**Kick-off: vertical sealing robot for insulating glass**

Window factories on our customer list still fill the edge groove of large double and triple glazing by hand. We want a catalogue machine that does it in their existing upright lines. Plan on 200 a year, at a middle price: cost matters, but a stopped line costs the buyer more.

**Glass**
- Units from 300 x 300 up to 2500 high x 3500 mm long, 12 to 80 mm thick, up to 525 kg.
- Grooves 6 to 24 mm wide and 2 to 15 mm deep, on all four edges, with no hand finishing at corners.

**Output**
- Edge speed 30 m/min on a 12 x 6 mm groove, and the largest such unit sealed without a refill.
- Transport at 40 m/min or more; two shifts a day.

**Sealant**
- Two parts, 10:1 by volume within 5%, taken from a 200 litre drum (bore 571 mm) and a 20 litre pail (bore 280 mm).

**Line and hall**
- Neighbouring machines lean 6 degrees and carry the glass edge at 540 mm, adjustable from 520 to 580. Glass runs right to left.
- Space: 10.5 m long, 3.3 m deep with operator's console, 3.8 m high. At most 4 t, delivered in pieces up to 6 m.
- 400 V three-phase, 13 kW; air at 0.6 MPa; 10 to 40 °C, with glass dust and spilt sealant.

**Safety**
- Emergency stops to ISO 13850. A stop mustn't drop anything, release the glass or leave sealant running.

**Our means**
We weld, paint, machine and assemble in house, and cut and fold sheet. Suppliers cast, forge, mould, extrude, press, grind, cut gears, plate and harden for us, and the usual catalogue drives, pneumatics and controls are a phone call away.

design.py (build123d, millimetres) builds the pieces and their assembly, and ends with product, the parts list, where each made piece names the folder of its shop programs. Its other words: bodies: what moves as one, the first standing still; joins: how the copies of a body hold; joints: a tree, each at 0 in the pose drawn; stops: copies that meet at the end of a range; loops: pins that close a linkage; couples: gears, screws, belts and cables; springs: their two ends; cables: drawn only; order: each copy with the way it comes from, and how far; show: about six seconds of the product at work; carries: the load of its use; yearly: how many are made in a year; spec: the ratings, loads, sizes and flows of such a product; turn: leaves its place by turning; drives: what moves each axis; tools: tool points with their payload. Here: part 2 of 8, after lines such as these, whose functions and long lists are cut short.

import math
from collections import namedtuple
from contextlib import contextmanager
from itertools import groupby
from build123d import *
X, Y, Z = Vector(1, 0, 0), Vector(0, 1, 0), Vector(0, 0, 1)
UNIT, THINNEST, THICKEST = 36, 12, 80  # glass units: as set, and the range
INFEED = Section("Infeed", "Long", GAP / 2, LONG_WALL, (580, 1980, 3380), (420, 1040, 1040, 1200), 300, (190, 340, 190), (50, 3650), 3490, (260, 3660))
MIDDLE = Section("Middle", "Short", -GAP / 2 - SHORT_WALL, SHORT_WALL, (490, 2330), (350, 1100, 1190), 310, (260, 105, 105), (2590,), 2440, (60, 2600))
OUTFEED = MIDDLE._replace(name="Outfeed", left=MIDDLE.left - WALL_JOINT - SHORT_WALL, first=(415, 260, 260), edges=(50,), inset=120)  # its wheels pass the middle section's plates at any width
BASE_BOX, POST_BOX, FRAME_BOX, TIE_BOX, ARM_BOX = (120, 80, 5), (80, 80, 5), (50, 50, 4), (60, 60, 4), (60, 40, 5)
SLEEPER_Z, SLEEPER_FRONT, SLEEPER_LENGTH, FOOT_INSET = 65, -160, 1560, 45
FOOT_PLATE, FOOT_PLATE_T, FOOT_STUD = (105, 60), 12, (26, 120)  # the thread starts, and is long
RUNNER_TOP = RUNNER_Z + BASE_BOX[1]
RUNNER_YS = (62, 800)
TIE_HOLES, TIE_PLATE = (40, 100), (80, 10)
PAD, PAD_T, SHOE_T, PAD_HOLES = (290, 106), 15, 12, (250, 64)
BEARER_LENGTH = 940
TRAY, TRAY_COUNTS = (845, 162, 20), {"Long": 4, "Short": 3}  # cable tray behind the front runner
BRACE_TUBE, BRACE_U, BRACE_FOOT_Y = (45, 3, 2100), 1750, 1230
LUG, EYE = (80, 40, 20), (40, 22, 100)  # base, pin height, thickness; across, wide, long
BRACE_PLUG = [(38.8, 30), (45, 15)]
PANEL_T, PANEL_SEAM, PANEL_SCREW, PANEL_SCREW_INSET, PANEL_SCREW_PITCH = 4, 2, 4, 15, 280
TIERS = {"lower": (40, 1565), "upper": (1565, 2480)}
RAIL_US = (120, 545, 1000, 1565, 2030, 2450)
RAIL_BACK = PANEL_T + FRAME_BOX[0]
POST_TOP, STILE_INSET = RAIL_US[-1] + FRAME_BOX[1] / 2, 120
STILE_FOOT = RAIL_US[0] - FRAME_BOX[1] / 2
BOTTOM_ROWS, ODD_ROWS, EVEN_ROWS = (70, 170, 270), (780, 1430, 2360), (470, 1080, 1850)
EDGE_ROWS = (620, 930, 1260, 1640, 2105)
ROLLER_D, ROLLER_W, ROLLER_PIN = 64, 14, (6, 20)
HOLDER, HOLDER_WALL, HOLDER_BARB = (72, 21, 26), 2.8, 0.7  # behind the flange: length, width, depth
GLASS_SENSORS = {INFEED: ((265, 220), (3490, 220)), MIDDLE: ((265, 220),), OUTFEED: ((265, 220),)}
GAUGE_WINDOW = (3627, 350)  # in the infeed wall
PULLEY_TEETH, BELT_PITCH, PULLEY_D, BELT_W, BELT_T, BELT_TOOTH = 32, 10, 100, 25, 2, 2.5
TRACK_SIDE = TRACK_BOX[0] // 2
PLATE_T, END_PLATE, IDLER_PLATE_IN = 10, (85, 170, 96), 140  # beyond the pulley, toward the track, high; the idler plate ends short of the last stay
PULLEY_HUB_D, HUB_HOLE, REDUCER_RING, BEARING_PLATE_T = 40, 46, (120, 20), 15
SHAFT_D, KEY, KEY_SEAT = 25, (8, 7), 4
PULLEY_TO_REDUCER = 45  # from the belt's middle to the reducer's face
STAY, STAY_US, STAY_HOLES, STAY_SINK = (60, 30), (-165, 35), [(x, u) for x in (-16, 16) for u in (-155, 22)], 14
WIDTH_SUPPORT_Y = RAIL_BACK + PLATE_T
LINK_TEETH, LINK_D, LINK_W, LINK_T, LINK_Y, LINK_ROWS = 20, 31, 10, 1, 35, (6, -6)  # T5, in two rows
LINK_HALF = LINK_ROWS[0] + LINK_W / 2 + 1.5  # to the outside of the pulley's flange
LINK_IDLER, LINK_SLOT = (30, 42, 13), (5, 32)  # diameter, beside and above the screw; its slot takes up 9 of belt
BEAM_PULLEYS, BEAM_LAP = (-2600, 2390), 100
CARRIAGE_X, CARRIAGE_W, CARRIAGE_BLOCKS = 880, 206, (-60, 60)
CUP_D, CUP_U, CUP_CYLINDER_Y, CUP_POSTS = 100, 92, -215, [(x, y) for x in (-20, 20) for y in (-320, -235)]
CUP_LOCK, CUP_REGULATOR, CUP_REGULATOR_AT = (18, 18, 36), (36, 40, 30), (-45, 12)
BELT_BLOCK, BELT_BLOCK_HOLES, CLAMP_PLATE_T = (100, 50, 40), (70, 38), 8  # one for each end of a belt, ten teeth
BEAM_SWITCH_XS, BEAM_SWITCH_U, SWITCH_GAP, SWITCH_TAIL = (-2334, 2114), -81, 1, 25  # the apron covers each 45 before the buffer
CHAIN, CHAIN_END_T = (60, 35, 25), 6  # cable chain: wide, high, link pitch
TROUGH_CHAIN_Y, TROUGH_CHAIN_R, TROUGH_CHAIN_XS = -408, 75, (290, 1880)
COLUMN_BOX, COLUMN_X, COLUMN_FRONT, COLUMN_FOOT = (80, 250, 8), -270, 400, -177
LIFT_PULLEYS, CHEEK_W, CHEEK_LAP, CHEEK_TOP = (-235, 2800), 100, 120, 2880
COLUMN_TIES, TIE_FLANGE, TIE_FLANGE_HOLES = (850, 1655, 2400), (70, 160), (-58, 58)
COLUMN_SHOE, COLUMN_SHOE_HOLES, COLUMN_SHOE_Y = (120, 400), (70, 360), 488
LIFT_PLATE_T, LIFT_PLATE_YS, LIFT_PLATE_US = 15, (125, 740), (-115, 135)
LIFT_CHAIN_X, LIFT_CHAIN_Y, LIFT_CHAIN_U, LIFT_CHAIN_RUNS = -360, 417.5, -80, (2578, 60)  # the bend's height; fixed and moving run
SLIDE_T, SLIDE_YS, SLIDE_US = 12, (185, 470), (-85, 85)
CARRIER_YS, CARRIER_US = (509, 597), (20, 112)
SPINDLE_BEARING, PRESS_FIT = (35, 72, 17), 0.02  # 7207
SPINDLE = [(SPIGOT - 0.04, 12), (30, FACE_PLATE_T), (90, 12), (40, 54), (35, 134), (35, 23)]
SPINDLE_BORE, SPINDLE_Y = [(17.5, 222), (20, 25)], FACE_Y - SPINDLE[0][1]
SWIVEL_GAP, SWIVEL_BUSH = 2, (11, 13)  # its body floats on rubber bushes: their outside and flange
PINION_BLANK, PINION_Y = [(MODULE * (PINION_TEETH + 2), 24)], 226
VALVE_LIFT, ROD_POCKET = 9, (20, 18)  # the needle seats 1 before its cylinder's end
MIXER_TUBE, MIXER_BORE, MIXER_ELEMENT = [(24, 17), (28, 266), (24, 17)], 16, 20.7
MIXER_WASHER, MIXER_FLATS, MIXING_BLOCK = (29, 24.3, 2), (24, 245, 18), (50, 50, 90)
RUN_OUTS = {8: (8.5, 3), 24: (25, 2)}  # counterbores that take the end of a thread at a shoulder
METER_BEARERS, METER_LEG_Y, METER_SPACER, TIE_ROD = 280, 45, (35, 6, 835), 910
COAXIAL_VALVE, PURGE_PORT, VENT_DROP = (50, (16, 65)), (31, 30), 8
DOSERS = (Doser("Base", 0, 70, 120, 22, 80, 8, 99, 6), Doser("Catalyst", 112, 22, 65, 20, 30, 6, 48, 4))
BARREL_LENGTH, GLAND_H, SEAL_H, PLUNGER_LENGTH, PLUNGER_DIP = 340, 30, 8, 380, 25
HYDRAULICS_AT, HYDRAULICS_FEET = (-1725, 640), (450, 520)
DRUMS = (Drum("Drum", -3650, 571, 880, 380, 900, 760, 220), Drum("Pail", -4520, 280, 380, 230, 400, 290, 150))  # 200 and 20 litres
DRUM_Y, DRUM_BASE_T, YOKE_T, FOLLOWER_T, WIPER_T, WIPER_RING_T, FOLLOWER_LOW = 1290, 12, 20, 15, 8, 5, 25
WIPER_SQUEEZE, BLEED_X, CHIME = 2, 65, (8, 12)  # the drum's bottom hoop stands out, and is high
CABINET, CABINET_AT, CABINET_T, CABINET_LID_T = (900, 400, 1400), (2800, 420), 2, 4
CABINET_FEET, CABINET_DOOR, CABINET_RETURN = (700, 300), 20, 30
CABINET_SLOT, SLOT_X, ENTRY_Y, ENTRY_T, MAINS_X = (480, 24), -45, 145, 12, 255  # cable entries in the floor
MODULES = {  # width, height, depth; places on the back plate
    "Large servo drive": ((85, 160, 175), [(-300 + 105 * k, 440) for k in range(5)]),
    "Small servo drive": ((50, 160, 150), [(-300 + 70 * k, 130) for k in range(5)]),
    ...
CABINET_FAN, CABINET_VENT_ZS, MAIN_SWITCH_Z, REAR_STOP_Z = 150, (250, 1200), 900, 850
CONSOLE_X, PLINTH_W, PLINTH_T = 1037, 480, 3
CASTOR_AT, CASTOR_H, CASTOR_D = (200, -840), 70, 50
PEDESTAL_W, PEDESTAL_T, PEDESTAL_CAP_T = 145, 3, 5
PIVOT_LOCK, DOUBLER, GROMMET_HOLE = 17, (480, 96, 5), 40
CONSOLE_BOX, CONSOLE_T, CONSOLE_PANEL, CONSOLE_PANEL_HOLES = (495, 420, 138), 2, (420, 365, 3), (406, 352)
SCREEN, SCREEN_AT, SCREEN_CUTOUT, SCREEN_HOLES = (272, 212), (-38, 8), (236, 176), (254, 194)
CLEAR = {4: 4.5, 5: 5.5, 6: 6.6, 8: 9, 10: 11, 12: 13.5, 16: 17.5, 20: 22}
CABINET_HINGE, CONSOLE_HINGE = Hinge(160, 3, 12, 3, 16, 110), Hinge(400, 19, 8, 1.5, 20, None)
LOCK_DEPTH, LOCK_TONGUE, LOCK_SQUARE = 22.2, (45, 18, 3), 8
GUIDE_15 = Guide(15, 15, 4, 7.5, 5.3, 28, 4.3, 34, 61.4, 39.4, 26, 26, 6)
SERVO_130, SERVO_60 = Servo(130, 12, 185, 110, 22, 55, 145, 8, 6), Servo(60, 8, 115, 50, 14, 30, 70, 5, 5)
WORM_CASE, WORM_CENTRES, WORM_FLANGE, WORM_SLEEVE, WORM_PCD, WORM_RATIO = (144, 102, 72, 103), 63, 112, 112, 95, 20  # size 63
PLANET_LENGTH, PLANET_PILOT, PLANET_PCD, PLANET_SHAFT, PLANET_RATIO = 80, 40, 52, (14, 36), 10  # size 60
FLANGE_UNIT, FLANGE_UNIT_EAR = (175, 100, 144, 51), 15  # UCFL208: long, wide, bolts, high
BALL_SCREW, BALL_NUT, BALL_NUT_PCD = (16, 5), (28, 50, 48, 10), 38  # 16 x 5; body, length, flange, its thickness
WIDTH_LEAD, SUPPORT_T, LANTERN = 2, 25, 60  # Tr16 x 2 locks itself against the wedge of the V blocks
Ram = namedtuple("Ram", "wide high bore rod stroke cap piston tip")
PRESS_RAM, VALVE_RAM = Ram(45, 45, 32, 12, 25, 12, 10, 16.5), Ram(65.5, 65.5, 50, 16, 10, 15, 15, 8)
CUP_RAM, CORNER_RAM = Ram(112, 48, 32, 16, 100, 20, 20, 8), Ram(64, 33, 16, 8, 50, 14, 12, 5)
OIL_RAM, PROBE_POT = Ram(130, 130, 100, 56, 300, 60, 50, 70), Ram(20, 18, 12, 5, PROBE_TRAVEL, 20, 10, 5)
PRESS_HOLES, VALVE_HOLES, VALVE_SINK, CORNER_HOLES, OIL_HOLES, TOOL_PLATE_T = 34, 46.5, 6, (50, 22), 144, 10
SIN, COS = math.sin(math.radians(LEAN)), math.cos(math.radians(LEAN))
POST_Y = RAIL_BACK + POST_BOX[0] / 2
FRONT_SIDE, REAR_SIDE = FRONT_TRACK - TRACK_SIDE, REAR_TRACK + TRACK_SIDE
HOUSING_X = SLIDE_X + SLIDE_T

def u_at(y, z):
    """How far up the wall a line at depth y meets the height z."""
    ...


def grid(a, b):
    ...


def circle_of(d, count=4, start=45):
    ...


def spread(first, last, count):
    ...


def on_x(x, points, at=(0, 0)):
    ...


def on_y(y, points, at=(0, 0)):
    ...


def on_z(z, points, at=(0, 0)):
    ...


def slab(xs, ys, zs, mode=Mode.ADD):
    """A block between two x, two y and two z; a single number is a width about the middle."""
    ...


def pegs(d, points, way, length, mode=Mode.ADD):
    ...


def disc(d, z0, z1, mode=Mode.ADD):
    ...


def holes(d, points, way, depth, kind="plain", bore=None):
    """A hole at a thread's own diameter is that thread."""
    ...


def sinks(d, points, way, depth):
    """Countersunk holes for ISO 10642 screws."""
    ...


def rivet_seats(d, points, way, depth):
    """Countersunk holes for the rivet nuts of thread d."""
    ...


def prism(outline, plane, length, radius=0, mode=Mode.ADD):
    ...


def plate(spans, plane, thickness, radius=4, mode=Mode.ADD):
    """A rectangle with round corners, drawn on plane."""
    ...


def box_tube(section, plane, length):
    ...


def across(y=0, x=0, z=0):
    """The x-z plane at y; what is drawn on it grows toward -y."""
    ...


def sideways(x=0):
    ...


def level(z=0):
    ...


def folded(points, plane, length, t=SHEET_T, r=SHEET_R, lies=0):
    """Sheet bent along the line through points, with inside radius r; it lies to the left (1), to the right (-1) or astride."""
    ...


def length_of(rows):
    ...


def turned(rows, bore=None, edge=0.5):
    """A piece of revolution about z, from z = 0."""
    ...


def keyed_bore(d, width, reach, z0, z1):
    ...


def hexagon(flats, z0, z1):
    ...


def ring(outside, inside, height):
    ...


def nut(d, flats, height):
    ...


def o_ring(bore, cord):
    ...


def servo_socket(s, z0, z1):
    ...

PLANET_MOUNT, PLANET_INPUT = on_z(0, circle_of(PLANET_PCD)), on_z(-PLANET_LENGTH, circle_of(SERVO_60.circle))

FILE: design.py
def make_planetary_case():
    with BuildPart() as part:
        disc(SERVO_60.flange, -PLANET_LENGTH, 0)
        disc(PLANET_PILOT, 0, 3)
        plate((SERVO_60.flange, SERVO_60.flange), level(-PLANET_LENGTH), 24, 3)
        holes(5, PLANET_MOUNT, -Z, 12)
        holes(5, PLANET_INPUT, Z, 12)
        disc(SERVO_60.pilot + 0.05, -PLANET_LENGTH, 4 - PLANET_LENGTH, Mode.SUBTRACT)
        disc(17.06, -PLANET_LENGTH, 3, Mode.SUBTRACT)
        disc(22, -PLANET_LENGTH, 8 - PLANET_LENGTH, Mode.SUBTRACT)
        disc(26.06, 6.9 - PLANET_LENGTH, -40.9, Mode.SUBTRACT)
        disc(40.06, -40.1, -14.9, Mode.SUBTRACT)
    return part.part


def make_planetary_sun():
    with BuildPart() as part:
        disc(26, 7 - PLANET_LENGTH, -41)
        disc(10, -41, -22)
        servo_socket(SERVO_60, 7 - PLANET_LENGTH, SERVO_60.stub - PLANET_LENGTH)
    return part.part


def make_planetary_carrier():
    d, length = PLANET_SHAFT
    with BuildPart() as part:
        disc(40, -40, -15)
        disc(17, -15, length - length_of(PINION_BLANK))
        disc(10.4, -40, -21.8, Mode.SUBTRACT)
        disc(d, 0, length - 0.5)
        slab((0, d / 2 + 2), 5, (14, length - 2))
        holes(5, [(0, 0, length - 0.5)], -Z, 12)
    return part.part


# ================================================================ belts, pulleys and bearings
def toothed_rim(d, teeth, width, groove):
    disc(d, -width / 2, width / 2)
    with PolarLocations(d / 2, teeth, 180 / teeth):
        Box(groove, groove, width, mode=Mode.SUBTRACT)


def flanged_rim():
    """The belts are long and run both ways, so both of their pulleys guide them."""
    toothed_rim(PULLEY_D, PULLEY_TEETH, BELT_W + 0.2, 5)
    for way in (Z, -Z):
        pegs(PULLEY_D + 3.6, [way * (BELT_W / 2 + 0.1)], way, 1)


def drive_pulley(hub):
    with BuildPart() as part:
        flanged_rim()
        disc(PULLEY_HUB_D, 0, hub)
        disc(PULLEY_HUB_D, -TRACK_SIDE, -BELT_W / 2, Mode.SUBTRACT)  # the shaft's collar bears inside the flange
        keyed_bore(SHAFT_D, KEY[0] + 0.04, SHAFT_D / 2 + 3.3, -BELT_W / 2, hub)
    return part.part


def make_drive_pulley():
    return drive_pulley(PULLEY_TO_REDUCER - (WORM_SLEEVE - WORM_CASE[3]) / 2)


def make_sliding_pulley():
    return drive_pulley(TRACK_SIDE + BEARING_PLATE_T + FLANGE_UNIT[3])


def make_wall_roller():
    r, w, bore = ROLLER_D / 2, ROLLER_W / 2, ROLLER_PIN[0] / 2 + 0.12
    with BuildPart() as part:
        with BuildSketch(Plane.XZ):
            with BuildLine():
                side = [(r - 1.5, w - 1), (r - 3.5, w - 1), (r - 3.8, 1.5), (bore + 3, 1.5), (bore + 2.7, w), (bore, w)]
                Polyline(*side, *[(a, -b) for a, b in side[::-1]])
                ThreePointArc(side[0], (r, 0), (side[0][0], -side[0][1]))
            make_face()
        revolve(axis=Axis.Z)
    return part.part


def make_idler_pulley():
    with BuildPart() as part:
        flanged_rim()
        disc(30.06, -TRACK_SIDE, TRACK_SIDE, Mode.SUBTRACT)
        disc(44, -8.05, 8.05, Mode.SUBTRACT)
    return part.part


def make_idler_hub():
    with BuildPart() as part:
        disc(30, -BELT_W / 2, TRACK_SIDE)
        disc(43.9, -8, 8)
        holes(12, [(0, 0, TRACK_SIDE)], -Z, 25)
    return part.part


def make_link_pulley():
    with BuildPart() as part:
        toothed_rim(LINK_D, LINK_TEETH, 2 * (LINK_HALF - 1), 2.4)
        pegs(LINK_D + 5, [(0, 0, z) for z in (-LINK_HALF, -0.5, LINK_HALF - 1)], Z, 1)  # flanges
        disc(22, LINK_HALF, RAIL_BACK - LINK_Y)
        disc(12, -LINK_HALF, RAIL_BACK - LINK_Y, Mode.SUBTRACT)
    return part.part


TENSION_ROLLER = "smooth belt tension roller 30 x 25 on sealed ball bearings"


def make_link_idler():
    with BuildPart() as part:
        disc(LINK_IDLER[0], -LINK_HALF, LINK_HALF)
        disc(16.06, -LINK_HALF, LINK_HALF, Mode.SUBTRACT)
        disc(24.06, -7.05, 7.05, Mode.SUBTRACT)
    return part.part


def make_link_idler_hub():
    with BuildPart() as part:
        disc(16, -LINK_HALF, RAIL_BACK - LINK_Y)
        disc(24, -7, 7)
        holes(8, [(0, 0, RAIL_BACK - LINK_Y)], -Z, 14)
    return part.part


def belt(centres, teeth=False):
    """A belt from a pulley at the origin to one along x; its teeth are left out, or drawn as a band where they ride on a strip."""
    with BuildPart() as part:
        with BuildSketch(across(BELT_W / 2, centres / 2)):
            SlotCenterToCenter(centres, PULLEY_D + 2 * BELT_T)
            SlotCenterToCenter(centres, PULLEY_D, mode=Mode.SUBTRACT)
        extrude(amount=BELT_W)
        for side in (-1, 1) * teeth:
            slab((PULLEY_D / 2, centres - PULLEY_D / 2), BELT_W, (side * PULLEY_D / 2, side * (PULLEY_D / 2 - BELT_TOOTH)))
    return part.part


def belt_line(wheels):
    """The closed line round wheels, each (centre, radius); a wheel on the belt's back has a negative radius."""
    runs = []
    for (a, ra), (b, rb) in zip(wheels, wheels[1:] + wheels[:1]):
        along = (b - a).normalized().rotate(Axis.Z, -math.degrees(math.asin((rb - ra) / (b - a).length)))
        runs.append((a + along.cross(Z) * ra, b + along.cross(Z) * rb, along))
    with BuildLine() as line:
        for (start, end, along), (onward, _, _) in zip(runs, runs[1:] + runs[:1]):
            Line(start, end)
            TangentArc(end, onward, tangent=along)
    return line.wire()


def link_belt(s):
    """From one lead screw to the next, under its idler; its teeth are left out."""
    d, x, u = LINK_IDLER
    outer, inner = [belt_line([(Vector(), LINK_D / 2 + out), (X * (s.posts[1] - s.posts[0]), LINK_D / 2 + out), (Vector(x, u), out - LINK_T - d / 2)]) for out in (LINK_T, 0)]
    with BuildPart() as part:
        with BuildSketch(across(LINK_W / 2)):
            add(Face(outer, [inner]))
        extrude(amount=LINK_W, dir=-Y)
    return part.part


def toothed_belt(kind, length, grams, finish="white plastic"):
    return bought(f"timing belt {kind}, polyurethane with steel cords, {length:.0f} long", finish, grams, material="TPU", flexible=True)


def make_long_conveyor_belt():
    return belt(INFEED.centres, True)


def make_short_conveyor_belt():
    return belt(MIDDLE.centres, True)


def make_beam_belt():
    return belt(BEAM_PULLEYS[1] - BEAM_PULLEYS[0])


def make_lift_belt():
    return belt(LIFT_PULLEYS[1] - LIFT_PULLEYS[0])


def make_long_link_belt():
    return link_belt(INFEED)


def make_short_link_belt():
    return link_belt(MIDDLE)


def clamp_plate(hole):
    """Its teeth, on z = 0, are left out like those of the belt."""
    with BuildPart() as part:
        plate(BELT_BLOCK[:2], level(), CLAMP_PLATE_T)
        holes(hole, on_z(0, grid(*BELT_BLOCK_HOLES)), Z, CLAMP_PLATE_T)
    return part.part


def make_clamp_plate():
    return clamp_plate(CLEAR[5])


def make_tapped_clamp_plate():
    return clamp_plate(5)


def make_flange_bearing_housing():
    length, width, bolts, height = FLANGE_UNIT
    ears = [(-bolts / 2, 0), (bolts / 2, 0)]
    with BuildPart() as part:
        prism([(-bolts / 2 - 5, -14), (-20, -45), (20, -45), (bolts / 2 + 5, -14), (bolts / 2 + 5, 14), (20, 45), (-20, 45), (-bolts / 2 - 5, 14)], level(), FLANGE_UNIT_EAR)
        pegs(length - bolts, on_z(0, ears), Z, FLANGE_UNIT_EAR)
        disc(width, 0, 36)
        holes(16, on_z(0, ears), Z, FLANGE_UNIT_EAR)
        disc(54.06, 0, 36, Mode.SUBTRACT)
        disc(70, 10.95, 31.05, Mode.SUBTRACT)
    return part.part


def make_flange_bearing_insert():
    with BuildPart() as part:
        disc(54, 2, FLANGE_UNIT[3])
        disc(69.9, 11, 31)
        disc(PULLEY_HUB_D, 2, FLANGE_UNIT[3], Mode.SUBTRACT)
    return part.part


def make_spindle_bearing_outer():
    bore, outside, width = SPINDLE_BEARING
    with BuildPart() as part:
        disc(outside, 0, width)
        disc(48.06, 0, width, Mode.SUBTRACT)
        disc(58, 3.97, width - 3.97, Mode.SUBTRACT)
    return part.part


def make_spindle_bearing_inner():
    bore, outside, width = SPINDLE_BEARING
    with BuildPart() as part:
        disc(48, 0, width)
        disc(57.94, 4, width - 4)
        disc(bore - 0.01, 0, width, Mode.SUBTRACT)  # at its lower limit
    return part.part


def make_spindle_nut():
    with BuildPart() as part:
        turned([(44, 3, 52), (52, 5)], [(35, 8)], 0)
        with PolarLocations(26, 4):
            Box(4, 5, 20, mode=Mode.SUBTRACT)
    return part.part


# ================================================================ ball and lead screws; z = 0 is the support's seat, the motor lies above
BALL_SCREW_SET, SCREW_SUPPORT = "ball screw and nut 16 x 5, ends machined to order", "ball screw support unit 12, flanged, with lock nut"
LEAD_SCREW_SET = "lead screw Tr16 x 2 and flanged bronze nut, ends machined to order"
NUT_HOLES, SUPPORT_HOLES = circle_of(BALL_NUT_PCD), circle_of(SERVO_60.circle)
WIDTH_SCREW_TIP = FRONT_SIDE + BALL_NUT[3] - BALL_NUT[1] - (THICKEST - UNIT) - WIDTH_SUPPORT_Y
REACH_SUPPORT_Y = LIFT_PLATE_YS[1] + PLATE_T
REACH_SCREW_TIP = CARRIER_YS[0] + BALL_NUT[3] - BALL_NUT[1] - 50 - REACH_SUPPORT_Y


def feed_screw(tip, shoulder):
    with BuildPart() as part:
        disc(24, tip - 3, tip)  # end washer
        disc(BALL_SCREW[0], tip, shoulder)
        disc(12, shoulder, 33)
        disc(10, 33, 48)
    return part.part


def make_width_lead_screw():
    return feed_screw(WIDTH_SCREW_TIP, LINK_Y - LINK_HALF - WIDTH_SUPPORT_Y)


def make_reach_ball_screw():
    return feed_screw(REACH_SCREW_TIP, -PLATE_T)


def flanged_nut():
    body, length, flange, thick = BALL_NUT
    with BuildPart() as part:
        disc(flange, 0, thick)
        slab(flange, 40, (0, thick), Mode.INTERSECT)
        disc(body, thick - length, 0)
        disc(BALL_SCREW[0] + 0.06, thick - length, thick, Mode.SUBTRACT)
        holes(5, on_z(0, NUT_HOLES), Z, thick)
    return part.part


def make_ball_nut():
    return flanged_nut()


def make_lead_nut():
    return flanged_nut()


def make_screw_support():
    with BuildPart() as part:
        plate((SERVO_60.flange, SERVO_60.flange), level(), SUPPORT_T, 3)
        disc(22.06, 0, SUPPORT_T, Mode.SUBTRACT)
        disc(30, 3.97, SUPPORT_T - 3.97, Mode.SUBTRACT)
        holes(CLEAR[5], on_z(0, SUPPORT_HOLES), Z, SUPPORT_T)
    return part.part


def make_screw_support_ring():
    with BuildPart() as part:
        disc(22, -PLATE_T, 33)
        disc(29.94, 4, SUPPORT_T - 4)
        disc(12, -PLATE_T, 33, Mode.SUBTRACT)
    return part.part


def make_motor_lantern():
    with BuildPart() as part:
        plate((SERVO_60.flange, SERVO_60.flange), level(), LANTERN, 3)
        disc(SERVO_60.pilot + 0.05, 0, LANTERN, Mode.SUBTRACT)
        holes(24, [(0, -SERVO_60.flange / 2, LANTERN / 2)], Y, SERVO_60.flange)
        holes(CLEAR[5], on_z(0, SUPPORT_HOLES), Z, LANTERN)
    return part.part


def make_coupling():
    with BuildPart() as part:
        disc(30, 33, 72)
        disc(10, 33, 50, Mode.SUBTRACT)
        servo_socket(SERVO_60, SUPPORT_T + LANTERN - SERVO_60.stub, 72)
    return part.part


# ================================================================ cylinders; the front face is z = 0 and the rod is drawn back
def ram_length(r):
    return 2 * r.cap + r.piston + r.stroke


def ram_bore(r):
    disc(r.bore + 0.06, r.cap - ram_length(r), -r.cap, Mode.SUBTRACT)
    disc(r.rod + 0.06, -r.cap, 0, Mode.SUBTRACT)


def ram_barrel(r):
    plate((r.wide, r.high), level(-ram_length(r)), ram_length(r), r.high / 12)
    ram_bore(r)


def ram_piston(r):
    disc(r.bore, r.cap - ram_length(r), r.cap + r.piston - ram_length(r))
    disc(r.rod, r.cap - ram_length(r), r.tip)


def ram_rod(r, thread, relief=0):
    with BuildPart() as part:
        ram_piston(r)
        if relief:
            holes(CLEAR[thread], [(0, 0, r.tip)], -Z, relief)
        holes(thread, [(0, 0, r.tip)], -Z, 2 * thread)
    return part.part


def guide_bores(r):
    return [(side * 0.35 * r.wide, 0, 0) for side in (-1, 1)]


def guided_rod(r):
    ram_piston(r)
    pegs(r.rod, [Vector(p) + Z * r.tip for p in guide_bores(r)], -Z, ram_length(r) - 12)
    plate((r.wide - 2, r.high - 3), level(r.tip), TOOL_PLATE_T, 3)


def drum_ram(d):
    return Ram(95, 95, 80, 32, d.stroke, 40, 40, 30)


def drum_lift_barrel(d):
    r = drum_ram(d)
    with BuildPart() as part:
        ram_barrel(r)
        plate((150, 150), level(-ram_length(r)), 15, 8)
        holes(CLEAR[10], on_z(-ram_length(r), grid(124, 124)), Z, 15)
    return part.part


PRESS_CYLINDER, VALVE_CYLINDER = "compact low-friction air cylinder 32 x 25 with analogue position sensor", "compact air cylinder 50 x 10"
CUP_CYLINDER, CORNER_CYLINDER = "guided air cylinder 32 x 100 with spring-applied rod lock and magnetic switch", "guided air cylinder 16 x 50 with magnetic switch"
OIL_CYLINDER, POTENTIOMETER = "hydraulic cylinder 100 x 300, 160 bar, with built-in position transducer", "linear potentiometer 18 mm, 5 kilohm, drawn back by its own air piston of 12"
CUP_CYLINDER_HOLES = [(x, y - CUP_CYLINDER_Y) for x, y in CUP_POSTS]
CORNER_SCREWS, CORNER_TAPS = [(-18, 0), (18, 0)], on_x(CORNER_RAM.wide / 2, grid(*CORNER_HOLES[::-1]), (0, -ram_length(CORNER_RAM) / 2))
POT_HOLES = [(0, -8), (0, 8 - ram_length(PROBE_POT))]
GAUGE_PORT = (0, -OIL_RAM.high / 2, -350)


def make_press_cylinder():
    with BuildPart() as part:
        ram_barrel(PRESS_RAM)
        holes(5, on_z(0, grid(PRESS_HOLES, PRESS_HOLES)), -Z, 12)
    return part.part


def make_valve_cylinder():
    with BuildPart() as part:
        ram_barrel(VALVE_RAM)
        disc(ROD_POCKET[0] - 0.03, 0, 3)  # pilot
        disc(VALVE_RAM.rod + 0.06, 0, 3, Mode.SUBTRACT)
        for d, depth in ((6.8, ram_length(VALVE_RAM)), (11, VALVE_SINK)):
            holes(d, on_z(-ram_length(VALVE_RAM), grid(VALVE_HOLES, VALVE_HOLES)), Z, depth)
    return part.part


def make_cup_cylinder():
    with BuildPart() as part:
        ram_barrel(CUP_RAM)
        slab(CUP_LOCK[0], (CUP_RAM.high / 2, CUP_RAM.high / 2 + CUP_LOCK[1]), (-CUP_LOCK[2], 0))  # rod lock
        holes(CUP_RAM.rod + 0.06, guide_bores(CUP_RAM), -Z, ram_length(CUP_RAM))
        holes(CLEAR[6], on_y(-CUP_RAM.high / 2, CUP_CYLINDER_HOLES), Y, CUP_RAM.high)
    return part.part


def make_cup_cylinder_rod():
    with BuildPart() as part:
        guided_rod(CUP_RAM)
        disc(8, CUP_RAM.tip, CUP_RAM.tip + TOOL_PLATE_T + 12)
    return part.part


def make_corner_cylinder():
    with BuildPart() as part:
        ram_barrel(CORNER_RAM)
        holes(CORNER_RAM.rod + 0.06, guide_bores(CORNER_RAM), -Z, ram_length(CORNER_RAM) - 12)
        holes(5, CORNER_TAPS, -X, 10)
    return part.part


def make_corner_cylinder_rod():
    with BuildPart() as part:
        guided_rod(CORNER_RAM)
        holes(5, on_z(CORNER_RAM.tip + TOOL_PLATE_T, CORNER_SCREWS), -Z, TOOL_PLATE_T)
    return part.part


def make_hydraulic_cylinder():
    r = OIL_RAM
    with BuildPart() as part:
        disc(r.wide - 8, -ram_length(r), 0)
        plate((r.wide, r.high), level(-ram_length(r)), 140, 8)
        plate((190, 190), level(-25), 25, 10)
        ram_bore(r)
        holes(CLEAR[16], on_z(0, grid(OIL_HOLES, OIL_HOLES)), -Z, 25)
        holes(12, [GAUGE_PORT], Y, 12)
    return part.part


def make_hydraulic_rod():
    with BuildPart() as part:
        ram_piston(OIL_RAM)
        disc(20, OIL_RAM.tip, OIL_RAM.tip + 24)
    return part.part


def make_probe_potentiometer():
    with BuildPart() as part:
        ram_barrel(PROBE_POT)
        holes(CLEAR[4], on_y(-PROBE_POT.high / 2, [(6.5, z) for _, z in POT_HOLES]), Y, PROBE_POT.high)
    return part.part


def make_press_cylinder_rod():
    return ram_rod(PRESS_RAM, 8)


def make_valve_cylinder_rod():
    return ram_rod(VALVE_RAM, 10, 3)


def make_potentiometer_rod():
    return ram_rod(PROBE_POT, 4)


def make_drum_lift_cylinder():
    return drum_lift_barrel(DRUMS[0])


def make_drum_lift_rod():
    return ram_rod(drum_ram(DRUMS[0]), 16)


def make_pail_lift_cylinder():
    return drum_lift_barrel(DRUMS[1])


def make_pail_lift_rod():
    return ram_rod(drum_ram(DRUMS[1]), 16)


# ================================================================ air, vacuum and sealant units
def tab_holes(height):
    return [(0, side * (height / 2 + 8)) for side in (-1, 1)]


def module(w, h, depth):
    """A boxed unit on z = 0 with a screw tab above and below, and a row of terminals or ports at each end."""
    with BuildPart() as part:
        plate((w, h), level(), depth - 6, 2)
        plate((min(w, 30), h + 32), level(), 3, 2)
        for side in (-1, 1):
            slab(w - 8, (side * (h / 2 - 3), side * (h / 2 - 15)), (0, depth))
        holes(CLEAR[4], on_z(0, tab_holes(h)), Z, 3)
    return part.part


HEAD_VALVES, HEAD_REGULATOR, EJECTOR, AIR_UNIT, LASER_GAUGE = (80, 56, 45), (50, 56, 70), (90, 40, 30), (260, 150, 80), (60, 40, 45)


def make_head_valve_terminal():
    return module(*HEAD_VALVES)


def make_proportional_regulator():
    return module(*HEAD_REGULATOR)


def make_vacuum_ejector():
    return module(*EJECTOR)


def make_cup_regulator():
    return module(*CUP_REGULATOR)


def make_air_service_unit():
    return module(*AIR_UNIT)


def make_thickness_gauge():
    return module(*LASER_GAUGE)

def make_suction_cup():
    with BuildPart() as part:
        turned([(30, 6), (78, 8), (80, 5, CUP_D)], [(5, 13), (5, 6, CUP_D - 8)], 0)
        disc(12, -10, 0)
        disc(5, -10, 0, Mode.SUBTRACT)
    return part.part


def make_vacuum_gauge():
    with BuildPart() as part:
        disc(46, 0, 5)
        disc(40, -22, 0)
        disc(38, 4, 5, Mode.SUBTRACT)
        slab(2, (-3, 15), (4, 4.6))
    return part.part


def make_gauge_ring():
    return ring(48, 40, 6)


def make_pressure_gauge():
    with BuildPart() as part:
        disc(12, -10, 0)
        hexagon(19, 0, 22)
        disc(100, 22, 58)
        disc(90, 56, 58, Mode.SUBTRACT)
        slab(3, (-8, 38), (56, 57))
    return part.part


def make_rotary_joint_rotor():
    with BuildPart() as part:
        disc(84, 0, SPINDLE[3][1])
        disc(93.9, 15, 39)
        disc(SPINDLE[3][0] - PRESS_FIT, 0, SPINDLE[3][1], Mode.SUBTRACT)
    return part.part


TORQUE_ARM_HOLES = [(-72, 20), (72, 20)]


def make_rotary_joint_stator():
    with BuildPart() as part:
        disc(110, 5, 49)
        slab((HOUSING_X, -40), 24, (13, 27))  # torque arm
        slab((HOUSING_X, HOUSING_X + 4), 160, (13, 27))
        disc(84.06, 5, 49, Mode.SUBTRACT)
        disc(94, 14.95, 39.05, Mode.SUBTRACT)
        holes(CLEAR[5], on_x(HOUSING_X, TORQUE_ARM_HOLES), X, 4)
    return part.part


SWIVEL, SWIVEL_HOLES = "high-pressure swivel joint, 35 MPa, filled PTFE seals, stem with captive seal", circle_of(48)
SWIVEL_Y = SPINDLE_Y + length_of(SPINDLE)
SWIVEL_LENGTH = SLIDE_YS[1] - SWIVEL_GAP - SWIVEL_Y


def make_swivel_stem():
    with BuildPart() as part:
        disc(20, -18, 60)
        hexagon(27, 0, 12)
        disc(33.9, 25, 45)
        disc(12, -18, 60, Mode.SUBTRACT)
    return part.part


def make_swivel_body():
    with BuildPart() as part:
        disc(58, 15, SWIVEL_LENGTH)
        disc(20.06, 15, 60.1, Mode.SUBTRACT)
        disc(12, 60, SWIVEL_LENGTH, Mode.SUBTRACT)
        disc(34, 24.95, 45.05, Mode.SUBTRACT)
        for d, depth in ((24, 18), RUN_OUTS[24]):
            holes(d, [(0, 0, SWIVEL_LENGTH)], -Z, depth)
        holes(5, on_z(SWIVEL_LENGTH, SWIVEL_HOLES), -Z, 12)
    return part.part


def make_mixer_core():
    with BuildPart() as part:
        for k in range(15):
            with Locations(Location((0, 0, MIXER_ELEMENT * (k + 0.5)), (0, 0, 90 * k))):
                Box(MIXER_BORE - 0.3, 1.5, MIXER_ELEMENT)
    return part.part


def fitting(thread, flats, length, bore):
    hexagon(flats, 0, length)
    disc(thread, -14, 0)
    disc(0.8 * flats, length, length + 20)
    disc(bore, -14, length + 20, Mode.SUBTRACT)


def make_inlet_check_valve():
    with BuildPart() as part:
        fitting(20, 30, 45, 12)
    return part.part


def coaxial_valve():
    """Its air piston lies round the passage, so that it turns freely as it is screwed in."""
    disc(COAXIAL_VALVE[0], *COAXIAL_VALVE[1])
    fitting(20, 32, 65, 12)


def make_switching_valve():
    with BuildPart() as part:
        coaxial_valve()
    return part.part


def make_purge_valve():
    with BuildPart() as part:
        pegs(14, [(0, 0, PURGE_PORT[1])], X, PURGE_PORT[0])
        coaxial_valve()
    return part.part


def make_relief_valve():
    with BuildPart() as part:
        fitting(20, 27, 45, 8)
    return part.part


def make_vent_valve():
    with BuildPart() as part:
        disc(10, -12, 0)
        hexagon(12, 0, 14)
        disc(6, 14, 26)
    return part.part


def make_follower_nipple():
    with BuildPart() as part:
        fitting(12, 17, 20, 7)
    return part.part


def make_pressure_sensor():
    with BuildPart() as part:
        disc(12, -10, 0)
        hexagon(22, 0, 10)
        disc(20, 10, 60)
    return part.part


def make_bleed_cock():
    with BuildPart() as part:
        disc(12, -13, 50)
        hexagon(19, 0, 20)
        pegs(6, [(0, -20, 44)], Y, 40)
    return part.part


def rod_seal(d):
    """Drawn free: its lips, toward z = 0, stand proud of plunger and gland."""
    inner, outer = d.plunger / 2, d.seal / 2
    lip, middle = 0.13 * (outer - inner), (inner + outer) / 2
    side = [(-0.2, 0), (-0.2, 1.5), (lip, 2.5), (0, 5.5), (0, SEAL_H)]
    with BuildPart() as part:
        with BuildSketch(Plane.XZ):
            Polygon((middle, 2), *[(outer + a, z) for a, z in side], *[(inner - a, z) for a, z in side[::-1]], align=None)
        revolve(axis=Axis.Z)
    return part.part


def make_mixer_sealing_ring():
    return ring(*MIXER_WASHER)


def make_nozzle_o_ring():
    return o_ring(12, 2)


def make_base_plunger_seal():
    return rod_seal(DOSERS[0])


def make_catalyst_plunger_seal():
    return rod_seal(DOSERS[1])


def make_spindle_o_ring():
    return o_ring(21, 2)


def make_swivel_bush():
    with BuildPart() as part:
        disc(SWIVEL_BUSH[1], -SWIVEL_GAP, 0)
        disc(SWIVEL_BUSH[0], 0, PLATE_T)
        disc(5.3, -SWIVEL_GAP, PLATE_T, Mode.SUBTRACT)
    return part.part


def make_base_gland_o_ring():
    return o_ring(DOSERS[0].seal, 2)


def make_catalyst_gland_o_ring():
    return o_ring(DOSERS[1].seal, 2)


def make_needle_o_ring():
    return o_ring(9, 2)


def make_tie_rod():
    with BuildPart() as part:
        disc(20, -TIE_ROD, 0)
    return part.part


def make_hydraulic_power_unit():
    with BuildPart() as part:
        plate((HYDRAULICS_FEET[0] + 50, HYDRAULICS_FEET[1] + 50), level(), 6, 10)
        plate((520, 440), level(), 400, 15)
        plate((550, 470), level(400), 8, 15)
        pegs(250, [(-110, 0, 408)], Z, 16)  # the motor stands on the lid, the pump hangs in the oil
        pegs(210, [(-110, 0, 424)], Z, 330)
        with Locations((-110, 0, 570)):
            with PolarLocations(108, 16):
                Box(14, 4, 220)
        slab((-160, -60), (100, 160), (520, 630))
        slab((90, 210), 140, (408, 500))  # valve block
        pegs(46, [(125, -120, 530), (180, -120, 530)], Y, 240)
        slab((100, 200), 70, (500, 560))
        pegs(70, [(170, 170, 408)], Z, 70)  # filler
        holes(CLEAR[8], on_z(0, grid(*HYDRAULICS_FEET)), Z, 6)
    return part.part


PUMP_HOLES, PUMP_FOOT_HOLES = grid(150, 150), circle_of(66)


def pump_drop(d):
    """From the top of the yoke down to the follower plate."""
    return DRUM_BASE_T + ram_length(drum_ram(d)) + drum_ram(d).tip + YOKE_T - FOLLOWER_LOW - FOLLOWER_T


def drum_pump(d):
    with BuildPart() as part:
        plate((180, 180), level(), 15, 10)
        disc(110, 15, 90)
        for z in (90, 330):
            plate((d.motor + 20, d.motor + 20), level(z), 25, 20)
        disc(d.motor, 90, 330)  # air motor
        slab(70, 90, (355, 430))
        pegs(14, on_z(0, circle_of(70, 3, 90)), -Z, 220)
        disc(28, -220, 0)
        disc(86, -pump_drop(d), -220)
        disc(44, -pump_drop(d), 60 - pump_drop(d), Mode.SUBTRACT)
        holes(CLEAR[10], on_z(0, PUMP_HOLES), Z, 15)
        holes(8, on_z(-pump_drop(d), PUMP_FOOT_HOLES), Z, 20)
    return part.part


def open_drum(d):
    with BuildPart() as part:
        disc(d.bore + 2.4, 0, d.height)
        pegs(d.bore + 2 * CHIME[0], [(0, 0, z) for z in spread(0, d.height - CHIME[1], 4)], Z, CHIME[1])  # rolling hoops
        disc(d.bore, 8, d.height, Mode.SUBTRACT)
    return part.part


def make_drum_pump():
    return drum_pump(DRUMS[0])


def make_pail_pump():
    return drum_pump(DRUMS[1])


def make_drum():
    return open_drum(DRUMS[0])


def make_pail():
    return open_drum(DRUMS[1])


# ================================================================ electrical units
def chain_band(line, height, width, mode):
    fixed, radius, moving = line
    with BuildSketch(level(-width / 2)) as band:
        Circle(radius + height / 2)
        Circle(radius - height / 2, mode=Mode.SUBTRACT)
        Rectangle(4 * radius, 4 * radius, align=(Align.MIN, Align.CENTER), mode=Mode.SUBTRACT)
        for y, length in ((-radius, fixed), (radius, moving)):
            with Locations((0, y)):
                Rectangle(length, height, align=(Align.MIN, Align.CENTER))
    extrude(band.sketch, amount=width, dir=Z, mode=mode)


CABLE_CHAIN, CHAIN_END_HOLES = "cable chain 28 x 52 with steel end brackets and strain relief combs", (-20, 20)


def chain_holes(line):
    """Where the end brackets are screwed on: the fixed end's two, then the moving end's."""
    fixed, radius, moving = line
    outside = radius + CHAIN[1] / 2
    return [[(length + 12, y, z) for z in CHAIN_END_HOLES] for length, y in ((fixed, -outside), (moving, outside + CHAIN_END_T))]


def cable_chain(line):
    """Both runs lie along +x from the middle of the bend; line is (fixed run, radius, moving run)."""
    fixed, radius, moving = line
    width, height, pitch = CHAIN
    with BuildPart() as part:
        chain_band(line, height, width, Mode.ADD)
        chain_band(line, height - 6, width - 8, Mode.SUBTRACT)
        gaps = [(x, side * radius, 0) for side, length in ((-1, fixed), (1, moving)) for x in range(pitch, int(length) - pitch // 2, pitch)]
        with Locations(*gaps):
            Box(pitch / 2, height + 1, width - 8, mode=Mode.SUBTRACT)
        spots = chain_holes(line)[0]
        x, y, _ = spots[0]
        slab((x - 14, x + 10), (y, y + 3), width)
        holes(CLEAR[5], spots, Y, 3)
    return part.part


def make_chain_end():
    with BuildPart() as part:
        slab((-30, 10), (0.1 - CHAIN_END_T, 0), CHAIN[0])
        holes(5, [(0, 0, z) for z in CHAIN_END_HOLES], -Y, CHAIN_END_T)
    return part.part


TROUGH_CHAIN = (TROUGH_CHAIN_XS[1] - TROUGH_CHAIN_XS[0], TROUGH_CHAIN_R, TROUGH_CHAIN_XS[1] - CARRIAGE_X - 12)
LIFT_CHAIN = (LIFT_CHAIN_RUNS[0], (LIFT_PLATE_YS[1] - CHAIN_END_T - CHAIN[1] / 2 - LIFT_CHAIN_Y) / 2, LIFT_CHAIN_RUNS[1])


def make_carriage_cable_chain():
    return cable_chain(TROUGH_CHAIN)


def make_lift_cable_chain():
    return cable_chain(LIFT_CHAIN)


def barrel_sensor(reach, tail):
    with BuildPart() as part:
        disc(12, -reach, tail)
        hexagon(17, 0, 4)
    return part.part


def make_limit_switch():
    return barrel_sensor(48, 15)


def make_travel_switch():
    return barrel_sensor(SWITCH_TAIL, GUIDE_15.top - SWITCH_GAP)


def make_home_switch():
    return barrel_sensor(12, 30)


def make_glass_sensor():
    return barrel_sensor(6, 40)


def make_large_servo_drive():
    return module(*MODULES["Large servo drive"][0])


def make_small_servo_drive():
    return module(*MODULES["Small servo drive"][0])


def make_inverter():
    return module(*MODULES["Inverter"][0])


def make_motion_controller():
    return module(*MODULES["Motion controller"][0])


def make_input_output_module():
    return module(*MODULES["Input output module"][0])


def make_power_supply():
    return module(*MODULES["Power supply"][0])


def make_safety_relay():
    return module(*MODULES["Safety relay"][0])


def make_contactor():
    return module(*MODULES["Contactor"][0])


def make_feed_breaker():
    return module(*MODULES["Feed breaker"][0])


def make_drive_breaker():
    return module(*MODULES["Drive breaker"][0])


def make_branch_breaker():
    return module(*MODULES["Branch breaker"][0])


def make_terminal_strip():
    return module(*MODULES["Terminal strip"][0])


DUCT_SLOTS = spread(-350, 350, 57)


def make_wiring_duct():
    length, width, depth = MODULES["Wiring duct"][0]
    with BuildPart() as part:
        slab(length, width, (0, depth))
        plate((30, width + 32), level(), 3, 2)
        slab(length, width - 3, (3, depth - 2), Mode.SUBTRACT)
        with Locations(*[(x, 0, depth / 2) for x in DUCT_SLOTS]):
            Box(8, width, depth - 12, mode=Mode.SUBTRACT)
        holes(CLEAR[4], on_z(0, tab_holes(width)), Z, 3)
    return part.part


FAN_HOLES = grid(CABINET_FAN - 14, CABINET_FAN - 14)


def louvred_square(depth):
    """A filter cover on z = 0; depth is what stands inside the wall."""
    with BuildPart() as part:
        plate((CABINET_FAN, CABINET_FAN), level(), 8, 6)
        plate((CABINET_FAN - 32, CABINET_FAN - 32), level(-depth), depth, 6)
        with Locations(*[(0, y, 0) for y in spread(-45, 45, 7)]):
            Box(104, 7, 2 * depth + 20, mode=Mode.SUBTRACT)
        holes(CLEAR[4], on_z(0, FAN_HOLES), Z, 8)
    return part.part


def make_filter_fan():
    return louvred_square(45)


def make_outlet_filter():
    return louvred_square(12)


def operator(head, shank=20):
    """A 22 mm operator on z = 0; head is its turned outline."""
    turned(head, edge=0)
    disc(22, -shank, 0)


def operator_for(name, finish):
    return bought(name, finish, 25, male(22, (0, 0, 0), -Z, 20, 1), "PA6")


def make_green_button():
    with BuildPart() as part:
        operator([(29, 8), (23, 6)])
    return part.part


def make_alarm_lamp():
    with BuildPart() as part:
        operator([(29, 14), (29, 6, 20)], 45 + CONSOLE_PANEL[2])  # its terminals are at its end
    return part.part


def make_emergency_stop():
    with BuildPart() as part:
        operator([(29, 8), (20, 10), (40, 9), (40, 5, 28)])
    return part.part


def make_selector_switch():
    with BuildPart() as part:
        operator([(29, 8), (24, 5)])
        plate((8, 27), level(13), 13, 2)
    return part.part


def make_key_switch():
    with BuildPart() as part:
        operator([(29, 8), (22, 10)])
        plate((20, (16, 42)), sideways(-1), 2, 6)
    return part.part


def make_main_switch():
    with BuildPart() as part:
        operator([(64, 6), (48, 10)])
        plate((14, 60), level(16), 18, 4)
    return part.part


def contact_block(w, h, depth):
    with BuildPart() as part:
        plate((w, h), level(), depth, 3)
        disc(22, 0, 22, Mode.SUBTRACT)
    return part.part


def make_contact_block():
    return contact_block(30, 40, 45)


def make_main_switch_block():
    return contact_block(64, 72, 70)


def make_touch_screen():
    with BuildPart() as part:
        plate(SCREEN, level(), 9, 8)
        plate((SCREEN_CUTOUT[0] - 1, SCREEN_CUTOUT[1] - 1), level(-40), 40, 4)
        plate((218, (-62, 74)), level(7.5), 2, 2, Mode.SUBTRACT)
        holes(4, on_z(0, grid(*SCREEN_HOLES)), Z, 7)
    return part.part


ENTRY_HOLES = [(side * (CABINET_SLOT[0] / 2 + 10), 0) for side in (-1, 1)]


def make_cable_entry():
    length, width = CABINET_SLOT
    with BuildPart() as part:
        plate((length + 40, width + 20), level(), ENTRY_T, 6)
        plate((length - 10, 12), level(), ENTRY_T, 3, Mode.SUBTRACT)
        holes(CLEAR[4], on_z(0, ENTRY_HOLES), Z, ENTRY_T)
    return part.part


def make_mains_gland():
    with BuildPart() as part:
        disc(40, -14, 0)
        disc(46, 0, 46)
        for z0, z1 in ((0, 11), (20, 40)):
            hexagon(53, z0, z1)
        disc(22.5, -14, 46, Mode.SUBTRACT)
    return part.part


def grommet(t, lip=4):
    """The panel's outer face is z = 0."""
    with BuildPart() as part:
        disc(GROMMET_HOLE, -t, 0)
        disc(GROMMET_HOLE + 8, 0, 2.2)
        disc(GROMMET_HOLE + 2 * lip, -t - 2.2, -t)
        disc(GROMMET_HOLE - 8, -t - 2.2, 2.2, Mode.SUBTRACT)
    return part.part


def grommet_for(t):
    return bought(f"rubber grommet for a 40 mm hole, 40 x 32, {t} mm panel", "black rubber", 6 + t / 2, material="rubber", flexible=True)


def make_gland_nut():
    return nut(40, 50, 9.5)


def make_console_grommet():
    return grommet(CONSOLE_T)


def make_plinth_grommet():
    return grommet(PLINTH_T)


def make_pedestal_grommet():
    return grommet(PEDESTAL_CAP_T, 1.5)


def make_earth_stud():
    with BuildPart() as part:
        disc(7.5, 0, 1)
        disc(6, 0, 10)
    return part.part


WIRE_END = (26.5, 0, 2.8)


def make_ring_terminal():
    with BuildPart() as part:
        disc(12, 0, 1)
        slab((0, 16), 5, (0, 1))
        pegs(6.7, [WIRE_END], -X, 13.5)
        disc(6.4, 0, 1, Mode.SUBTRACT)
    return part.part


CAM_LOCK, LOCK_TIP = "quarter-turn cabinet lock 22, with friction ring and stops", -LOCK_DEPTH - LOCK_TONGUE[2]


def make_lock_housing():
    with BuildPart() as part:
        operator([(28, 5)], LOCK_DEPTH - 0.2)
        with Locations((0, 0, -10)):
            Cylinder(8.53, 4.1, 180, align=(Align.CENTER, Align.MIN, Align.CENTER), mode=Mode.SUBTRACT)
        disc(12.06, -LOCK_DEPTH, 5, Mode.SUBTRACT)
    return part.part


def make_lock_barrel():
    with BuildPart() as part:
        disc(12, -LOCK_DEPTH, 5)
        with Locations((0, 0, -10)):
            Cylinder(8.5, 4, 90, align=(Align.MIN, Align.MIN, Align.CENTER))
        slab(LOCK_SQUARE, LOCK_SQUARE, (LOCK_TIP + 0.2, 0))
        slab(12, 3, (2, 5), Mode.SUBTRACT)
        holes(5, [(0, 0, LOCK_TIP + 0.2)], Z, 11)
    return part.part


def make_lock_tongue():
    length, width, t = LOCK_TONGUE
    with BuildPart() as part:
        plate(((-length, width / 2), width), level(LOCK_TIP), t)
        slab(LOCK_SQUARE + 0.1, LOCK_SQUARE + 0.1, (LOCK_TIP, 0), Mode.SUBTRACT)
    return part.part


def make_lock_nut():
    return nut(22, 27, 5)


def hinge_offset(h):
    return h.barrel / 2 + 0.5


def hinge_leaf(h, fixed, cornered=False):
    """The pin is z. The door's leaf runs along +x on the plane y = -offset; the frame's goes on flat, or round an outer corner."""
    offset, pitch, pin = hinge_offset(h), h.length / h.knuckles, h.barrel / 2
    face, root, end = (-offset, h.leaf - offset), offset + 0.5, h.reach

    def strip(start, zs):
        if cornered:
            slab((offset - h.leaf, offset), (-end, -start), zs)
        else:
            slab((-end, -start) if fixed else (start, end), face, zs)

    with BuildPart() as part:
        strip(root, h.length)
        for k in range(not fixed, h.knuckles, 2):
            zs = (k * pitch - h.length / 2 + 0.1, (k + 1) * pitch - h.length / 2 - 0.1)
            disc(h.barrel, *zs)
            strip(0, zs)
            if fixed and h.stop:
                with Locations(Rot(0, 0, h.stop)):
                    slab((0, end), (face[1], offset / 2), zs)  # the heel that the door's leaf opens against
        if fixed:
            disc(pin, -h.length / 2 + 0.1, h.length / 2 - 0.1)
        else:
            disc(pin + 0.1, -h.length / 2, h.length / 2, Mode.SUBTRACT)
    return part.part


PIANO_HINGE, STOP_HINGE = "piano hinge 40 x 400, weld-on", "weld-on cabinet hinge 160, stops at 110 degrees"


def make_console_frame_leaf():
    return hinge_leaf(CONSOLE_HINGE, True, True)


def make_console_door_leaf():
    return hinge_leaf(CONSOLE_HINGE, False)


def make_cabinet_frame_leaf():
    return hinge_leaf(CABINET_HINGE, True)


def make_cabinet_door_leaf():
    return hinge_leaf(CABINET_HINGE, False)


CASTOR, CASTOR_HOLES = "fixed castor 50, plate 66 x 50", grid(52, 36)


def make_castor_fork():
    with BuildPart() as part:
        plate((66, 50), level(CASTOR_H - 2), 2)
        for x in (-12.5, 10.5):
            prism([(-9, 16), (9, 16), (20, CASTOR_H - 2), (-20, CASTOR_H - 2)], sideways(x), 2)
        pegs(8, [(-14, 0, CASTOR_D / 2)], X, 28)
        holes(CLEAR[6], on_z(CASTOR_H, CASTOR_HOLES), -Z, 2)
    return part.part


def make_castor_wheel():
    with BuildPart() as part:
        pegs(CASTOR_D, [(-10.2, 0, CASTOR_D / 2)], X, 20.4)
        holes(8.2, [(-10.2, 0, CASTOR_D / 2)], X, 20.4)
    return part.part


def make_foot_switch():
    with BuildPart() as part:
        plate((150, (0, 130)), across(110), 220, 18)
        plate((144, (4, 127)), across(107), 220, 15, Mode.SUBTRACT)
        prism([(-95, 3), (108, 3), (108, 55), (40, 55), (-95, 25)], sideways(-40), 80)
    return part.part


# ================================================================ bases and wall frames
def tube_along_y(section, length):
    box_tube(section, across(length), length)


def make_sleeper():
    h = BASE_BOX[1]
    with BuildPart() as part:
        tube_along_y(BASE_BOX, SLEEPER_LENGTH)
        split(bisect_by=Plane((0, 0, -h / 2), z_dir=Y - Z))
        split(bisect_by=Plane((0, SLEEPER_LENGTH, -h / 2), z_dir=-Y - Z))
        holes(CLEAR[20], [(0, y, -h / 2) for y in (FOOT_INSET, SLEEPER_LENGTH - FOOT_INSET)], Z, BASE_BOX[2])
    return part.part


def make_foot_plate():
    return drilled_plate(FOOT_PLATE, FOOT_PLATE_T, CLEAR[20], [(0, 0)], 4)


def runner(s):
    length = s.runner[1] - s.runner[0]
    with BuildPart() as part:
        box_tube(BASE_BOX, sideways(), length)
        rivet_seats(8, [(x, 0, BASE_BOX[1] / 2) for a in TIE_HOLES for x in (a, length - a)], -Z, BASE_BOX[2])
    return part.part


def tie_span(left, right):
    """The x of the outer screws in the runners of two neighbouring sections."""
    return left.left + left.runner[1] - TIE_HOLES[1], right.left + right.runner[0] + TIE_HOLES[1]


def tie_holes(left, right):
    first, last = tie_span(left, right)
    step = TIE_HOLES[1] - TIE_HOLES[0]
    return [(x, 0) for x in (0, step, last - first - step, last - first)]


def section_tie(left, right):
    spots = tie_holes(left, right)
    with BuildPart() as part:
        plate(((-25, spots[-1][0] + 25), TIE_PLATE[0]), level(), TIE_PLATE[1], 10)
        holes(CLEAR[8], on_z(0, spots), Z, TIE_PLATE[1])
    return part.part


def drilled_plate(size, thickness, d, pattern, radius=8):
    with BuildPart() as part:
        plate(size, level(), thickness, radius)
        holes(d, on_z(0, pattern), Z, thickness)
    return part.part


def make_long_runner():
    return runner(INFEED)


def make_short_runner():
    return runner(MIDDLE)


def make_gap_tie():
    return section_tie(MIDDLE, INFEED)


def make_section_tie():
    return section_tie(OUTFEED, MIDDLE)


def make_post_pad():
    return drilled_plate(PAD, PAD_T, 12, grid(*PAD_HOLES))


def make_post_shoe():
    return drilled_plate(PAD, SHOE_T, CLEAR[12], grid(*PAD_HOLES))


def make_column_pad():
    return drilled_plate(COLUMN_SHOE, PAD_T, 12, grid(*COLUMN_SHOE_HOLES))


def make_column_shoe():
    return drilled_plate(COLUMN_SHOE, SHOE_T, CLEAR[12], grid(*COLUMN_SHOE_HOLES))


CABINET_FOOT_YS = [CABINET_AT[1] + (CABINET[1] + side * CABINET_FEET[1]) / 2 for side in (-1, 1)]
HYDRAULICS_FOOT_YS = [HYDRAULICS_AT[1] + side * HYDRAULICS_FEET[1] / 2 for side in (-1, 1)]


def make_bearer():
    with BuildPart() as part:
        tube_along_y(FRAME_BOX, BEARER_LENGTH)
        rivet_seats(8, [(0, y - RUNNER_YS[0], FRAME_BOX[1] / 2) for y in CABINET_FOOT_YS + HYDRAULICS_FOOT_YS], -Z, FRAME_BOX[2])
    return part.part


def make_cable_tray():
    length, width, height = TRAY
    with BuildPart() as part:
        folded([(0, height), (0, 0), (width, 0), (width, height)], sideways(), length - 2, lies=1)
    return part.part


def make_column_bearer():
    with BuildPart() as part:
        tube_along_y(BASE_BOX, RUNNER_YS[1] - RUNNER_YS[0] + BASE_BOX[0])
    return part.part


SHOE_TOP = RUNNER_TOP + PAD_T + SHOE_T


def make_post():
    foot = u_at(POST_Y, SHOE_TOP)
    with BuildPart() as part:
        box_tube(POST_BOX, level(foot - 20), POST_TOP - foot + 20)
        split(bisect_by=Plane((0, 0, foot), z_dir=(0, -SIN, COS)))
        holes(8, on_y(-POST_BOX[1] / 2, STAY_HOLES), Y, POST_BOX[2])
    return part.part


def panel_spans(s):
    edges = [sum(s.panels[:k]) for k in range(len(s.panels) + 1)]
    return list(zip(edges, edges[1:]))


def screw_columns(left, right):
    return spread(left + PANEL_SCREW_INSET, right - PANEL_SCREW_INSET, round((right - left) / PANEL_SCREW_PITCH) + 1)


SEAM_U, SEAM_SCREWS = TIERS["lower"][1], 13


def screw_rows(tier):
    u0, u1 = TIERS[tier]
    return [u + (SEAM_SCREWS if u == u0 else -SEAM_SCREWS if u == u1 else 0) for u in RAIL_US if u0 <= u <= u1]


def wall_rail(s, rows):
    spots = [(x, u) for span in panel_spans(s) for x in screw_columns(*span) for u in rows]
    with BuildPart() as part:
        box_tube(FRAME_BOX, sideways(), s.length)
        holes(PANEL_SCREW, on_y(-FRAME_BOX[0] / 2, spots), Y, FRAME_BOX[2])
    return part.part


STILE_BACK, COLUMN_TIE_SCREWS = RAIL_BACK + FRAME_BOX[1], [(COLUMN_X, u + a) for u in COLUMN_TIES for a in TIE_FLANGE_HOLES]


def stile(cut=None, d=0, spots=(), way=Y):
    with BuildPart() as part:
        box_tube(FRAME_BOX, level(STILE_FOOT), POST_TOP - STILE_FOOT)
        if cut:
            cut(d, spots, way, FRAME_BOX[2])
    return part.part


def make_long_wall_rail():
    return wall_rail(INFEED, [0])


def make_short_wall_rail():
    return wall_rail(MIDDLE, [0])


def make_long_seam_rail():
    return wall_rail(INFEED, [-SEAM_SCREWS, SEAM_SCREWS])


def make_short_seam_rail():
    return wall_rail(MIDDLE, [-SEAM_SCREWS, SEAM_SCREWS])


def make_wall_stile():
    return stile()


def make_column_stile():
    return stile(rivet_seats, 8, on_y(FRAME_BOX[1] / 2, COLUMN_TIE_SCREWS, (-COLUMN_X, 0)), -Y)


def make_gauge_stile():
    return stile(holes, 4, on_x(FRAME_BOX[0] / 2, tab_holes(LASER_GAUGE[1]), (0, GAUGE_WINDOW[1])), -X)


def lug(base, height, radius, thickness, hole, lock=None):
    """Stands on z = 0, with its pin along x; lock is a second hole's size, and its angle round the pin from z."""
    with BuildPart() as part:
        with BuildSketch(sideways()):
            with BuildLine():
                Polyline((radius, height), (base / 2, 0), (-base / 2, 0), (-radius, height))
                ThreePointArc((-radius, height), (0, height + radius), (radius, height))
            make_face()
        extrude(amount=thickness, dir=X)
        holes(hole, [(0, 0, height)], X, thickness)
        if lock:
            holes(lock[0], on_x(0, circle_of(2 * PIVOT_LOCK, 1, 90 - lock[1]), (0, height)), X, thickness)
    return part.part


def make_brace_lug():
    return lug(LUG[0], LUG[1], 22, LUG[2], 16)


def make_brace_tube():
    return ring(BRACE_TUBE[0], BRACE_TUBE[0] - 2 * BRACE_TUBE[1], BRACE_TUBE[2])


def make_brace_plug():
    with BuildPart() as part:
        turned(BRACE_PLUG, [(20, length_of(BRACE_PLUG))])
    return part.part


# ================================================================ wall panels and rollers
def roller_spots(s):
    last = s.length - (160 if s.edges[-1] > s.length / 2 else 50)
    rows = ((ODD_ROWS, s.first[0], s.pitch), (EVEN_ROWS, s.first[1], s.pitch), (BOTTOM_ROWS, s.first[2], s.pitch // 2))
    field = [(x, u) for us, first, pitch in rows for u in us for x in range(first, last + 1, pitch)]
    return field + [(x, u) for x in s.edges for u in BOTTOM_ROWS + ODD_ROWS + EVEN_ROWS + EDGE_ROWS]


def on_panel(s, k, tier, spots):
    (x0, x1), (u0, u1) = panel_spans(s)[k], TIERS[tier]
    return [(x, u) for x, u in spots if x0 < x < x1 and u0 < u < u1]


def panel_screws(s, k, tier):
    return [(x, u) for x in screw_columns(*panel_spans(s)[k]) for u in screw_rows(tier)]


def wall_panel(s, k, tier):
    """Its origin is the section's left end, on the glass edge."""
    (x0, x1), (u0, u1), seam = panel_spans(s)[k], TIERS[tier], PANEL_SEAM / 2
    with BuildPart() as part:
        with BuildSketch(across(PANEL_T)):
            with Locations(((x0 + x1) / 2, (u0 + u1) / 2)):
                RectangleRounded(x1 - x0 - 2 * seam, u1 - u0 - 2 * seam, 2)
            with Locations(*on_panel(s, k, tier, roller_spots(s))):
                RectangleRounded(HOLDER[0] + 0.4, HOLDER[1] + 0.4, 3, mode=Mode.SUBTRACT)
        extrude(amount=PANEL_T)
        for d, spots in ((12, GLASS_SENSORS[s]), (18, [GAUGE_WINDOW] if s is INFEED else [])):
            if on_panel(s, k, tier, spots):
                holes(d, on_y(0, on_panel(s, k, tier, spots)), Y, PANEL_T)
        sinks(PANEL_SCREW, on_y(0, panel_screws(s, k, tier)), Y, PANEL_T)
    return part.part


def make_infeed_lower_panel_1():
    return wall_panel(INFEED, 0, "lower")


def make_infeed_upper_panel_1():
    return wall_panel(INFEED, 0, "upper")


def make_infeed_lower_panel_2():
    return wall_panel(INFEED, 1, "lower")


def make_infeed_upper_panel_2():
    return wall_panel(INFEED, 1, "upper")
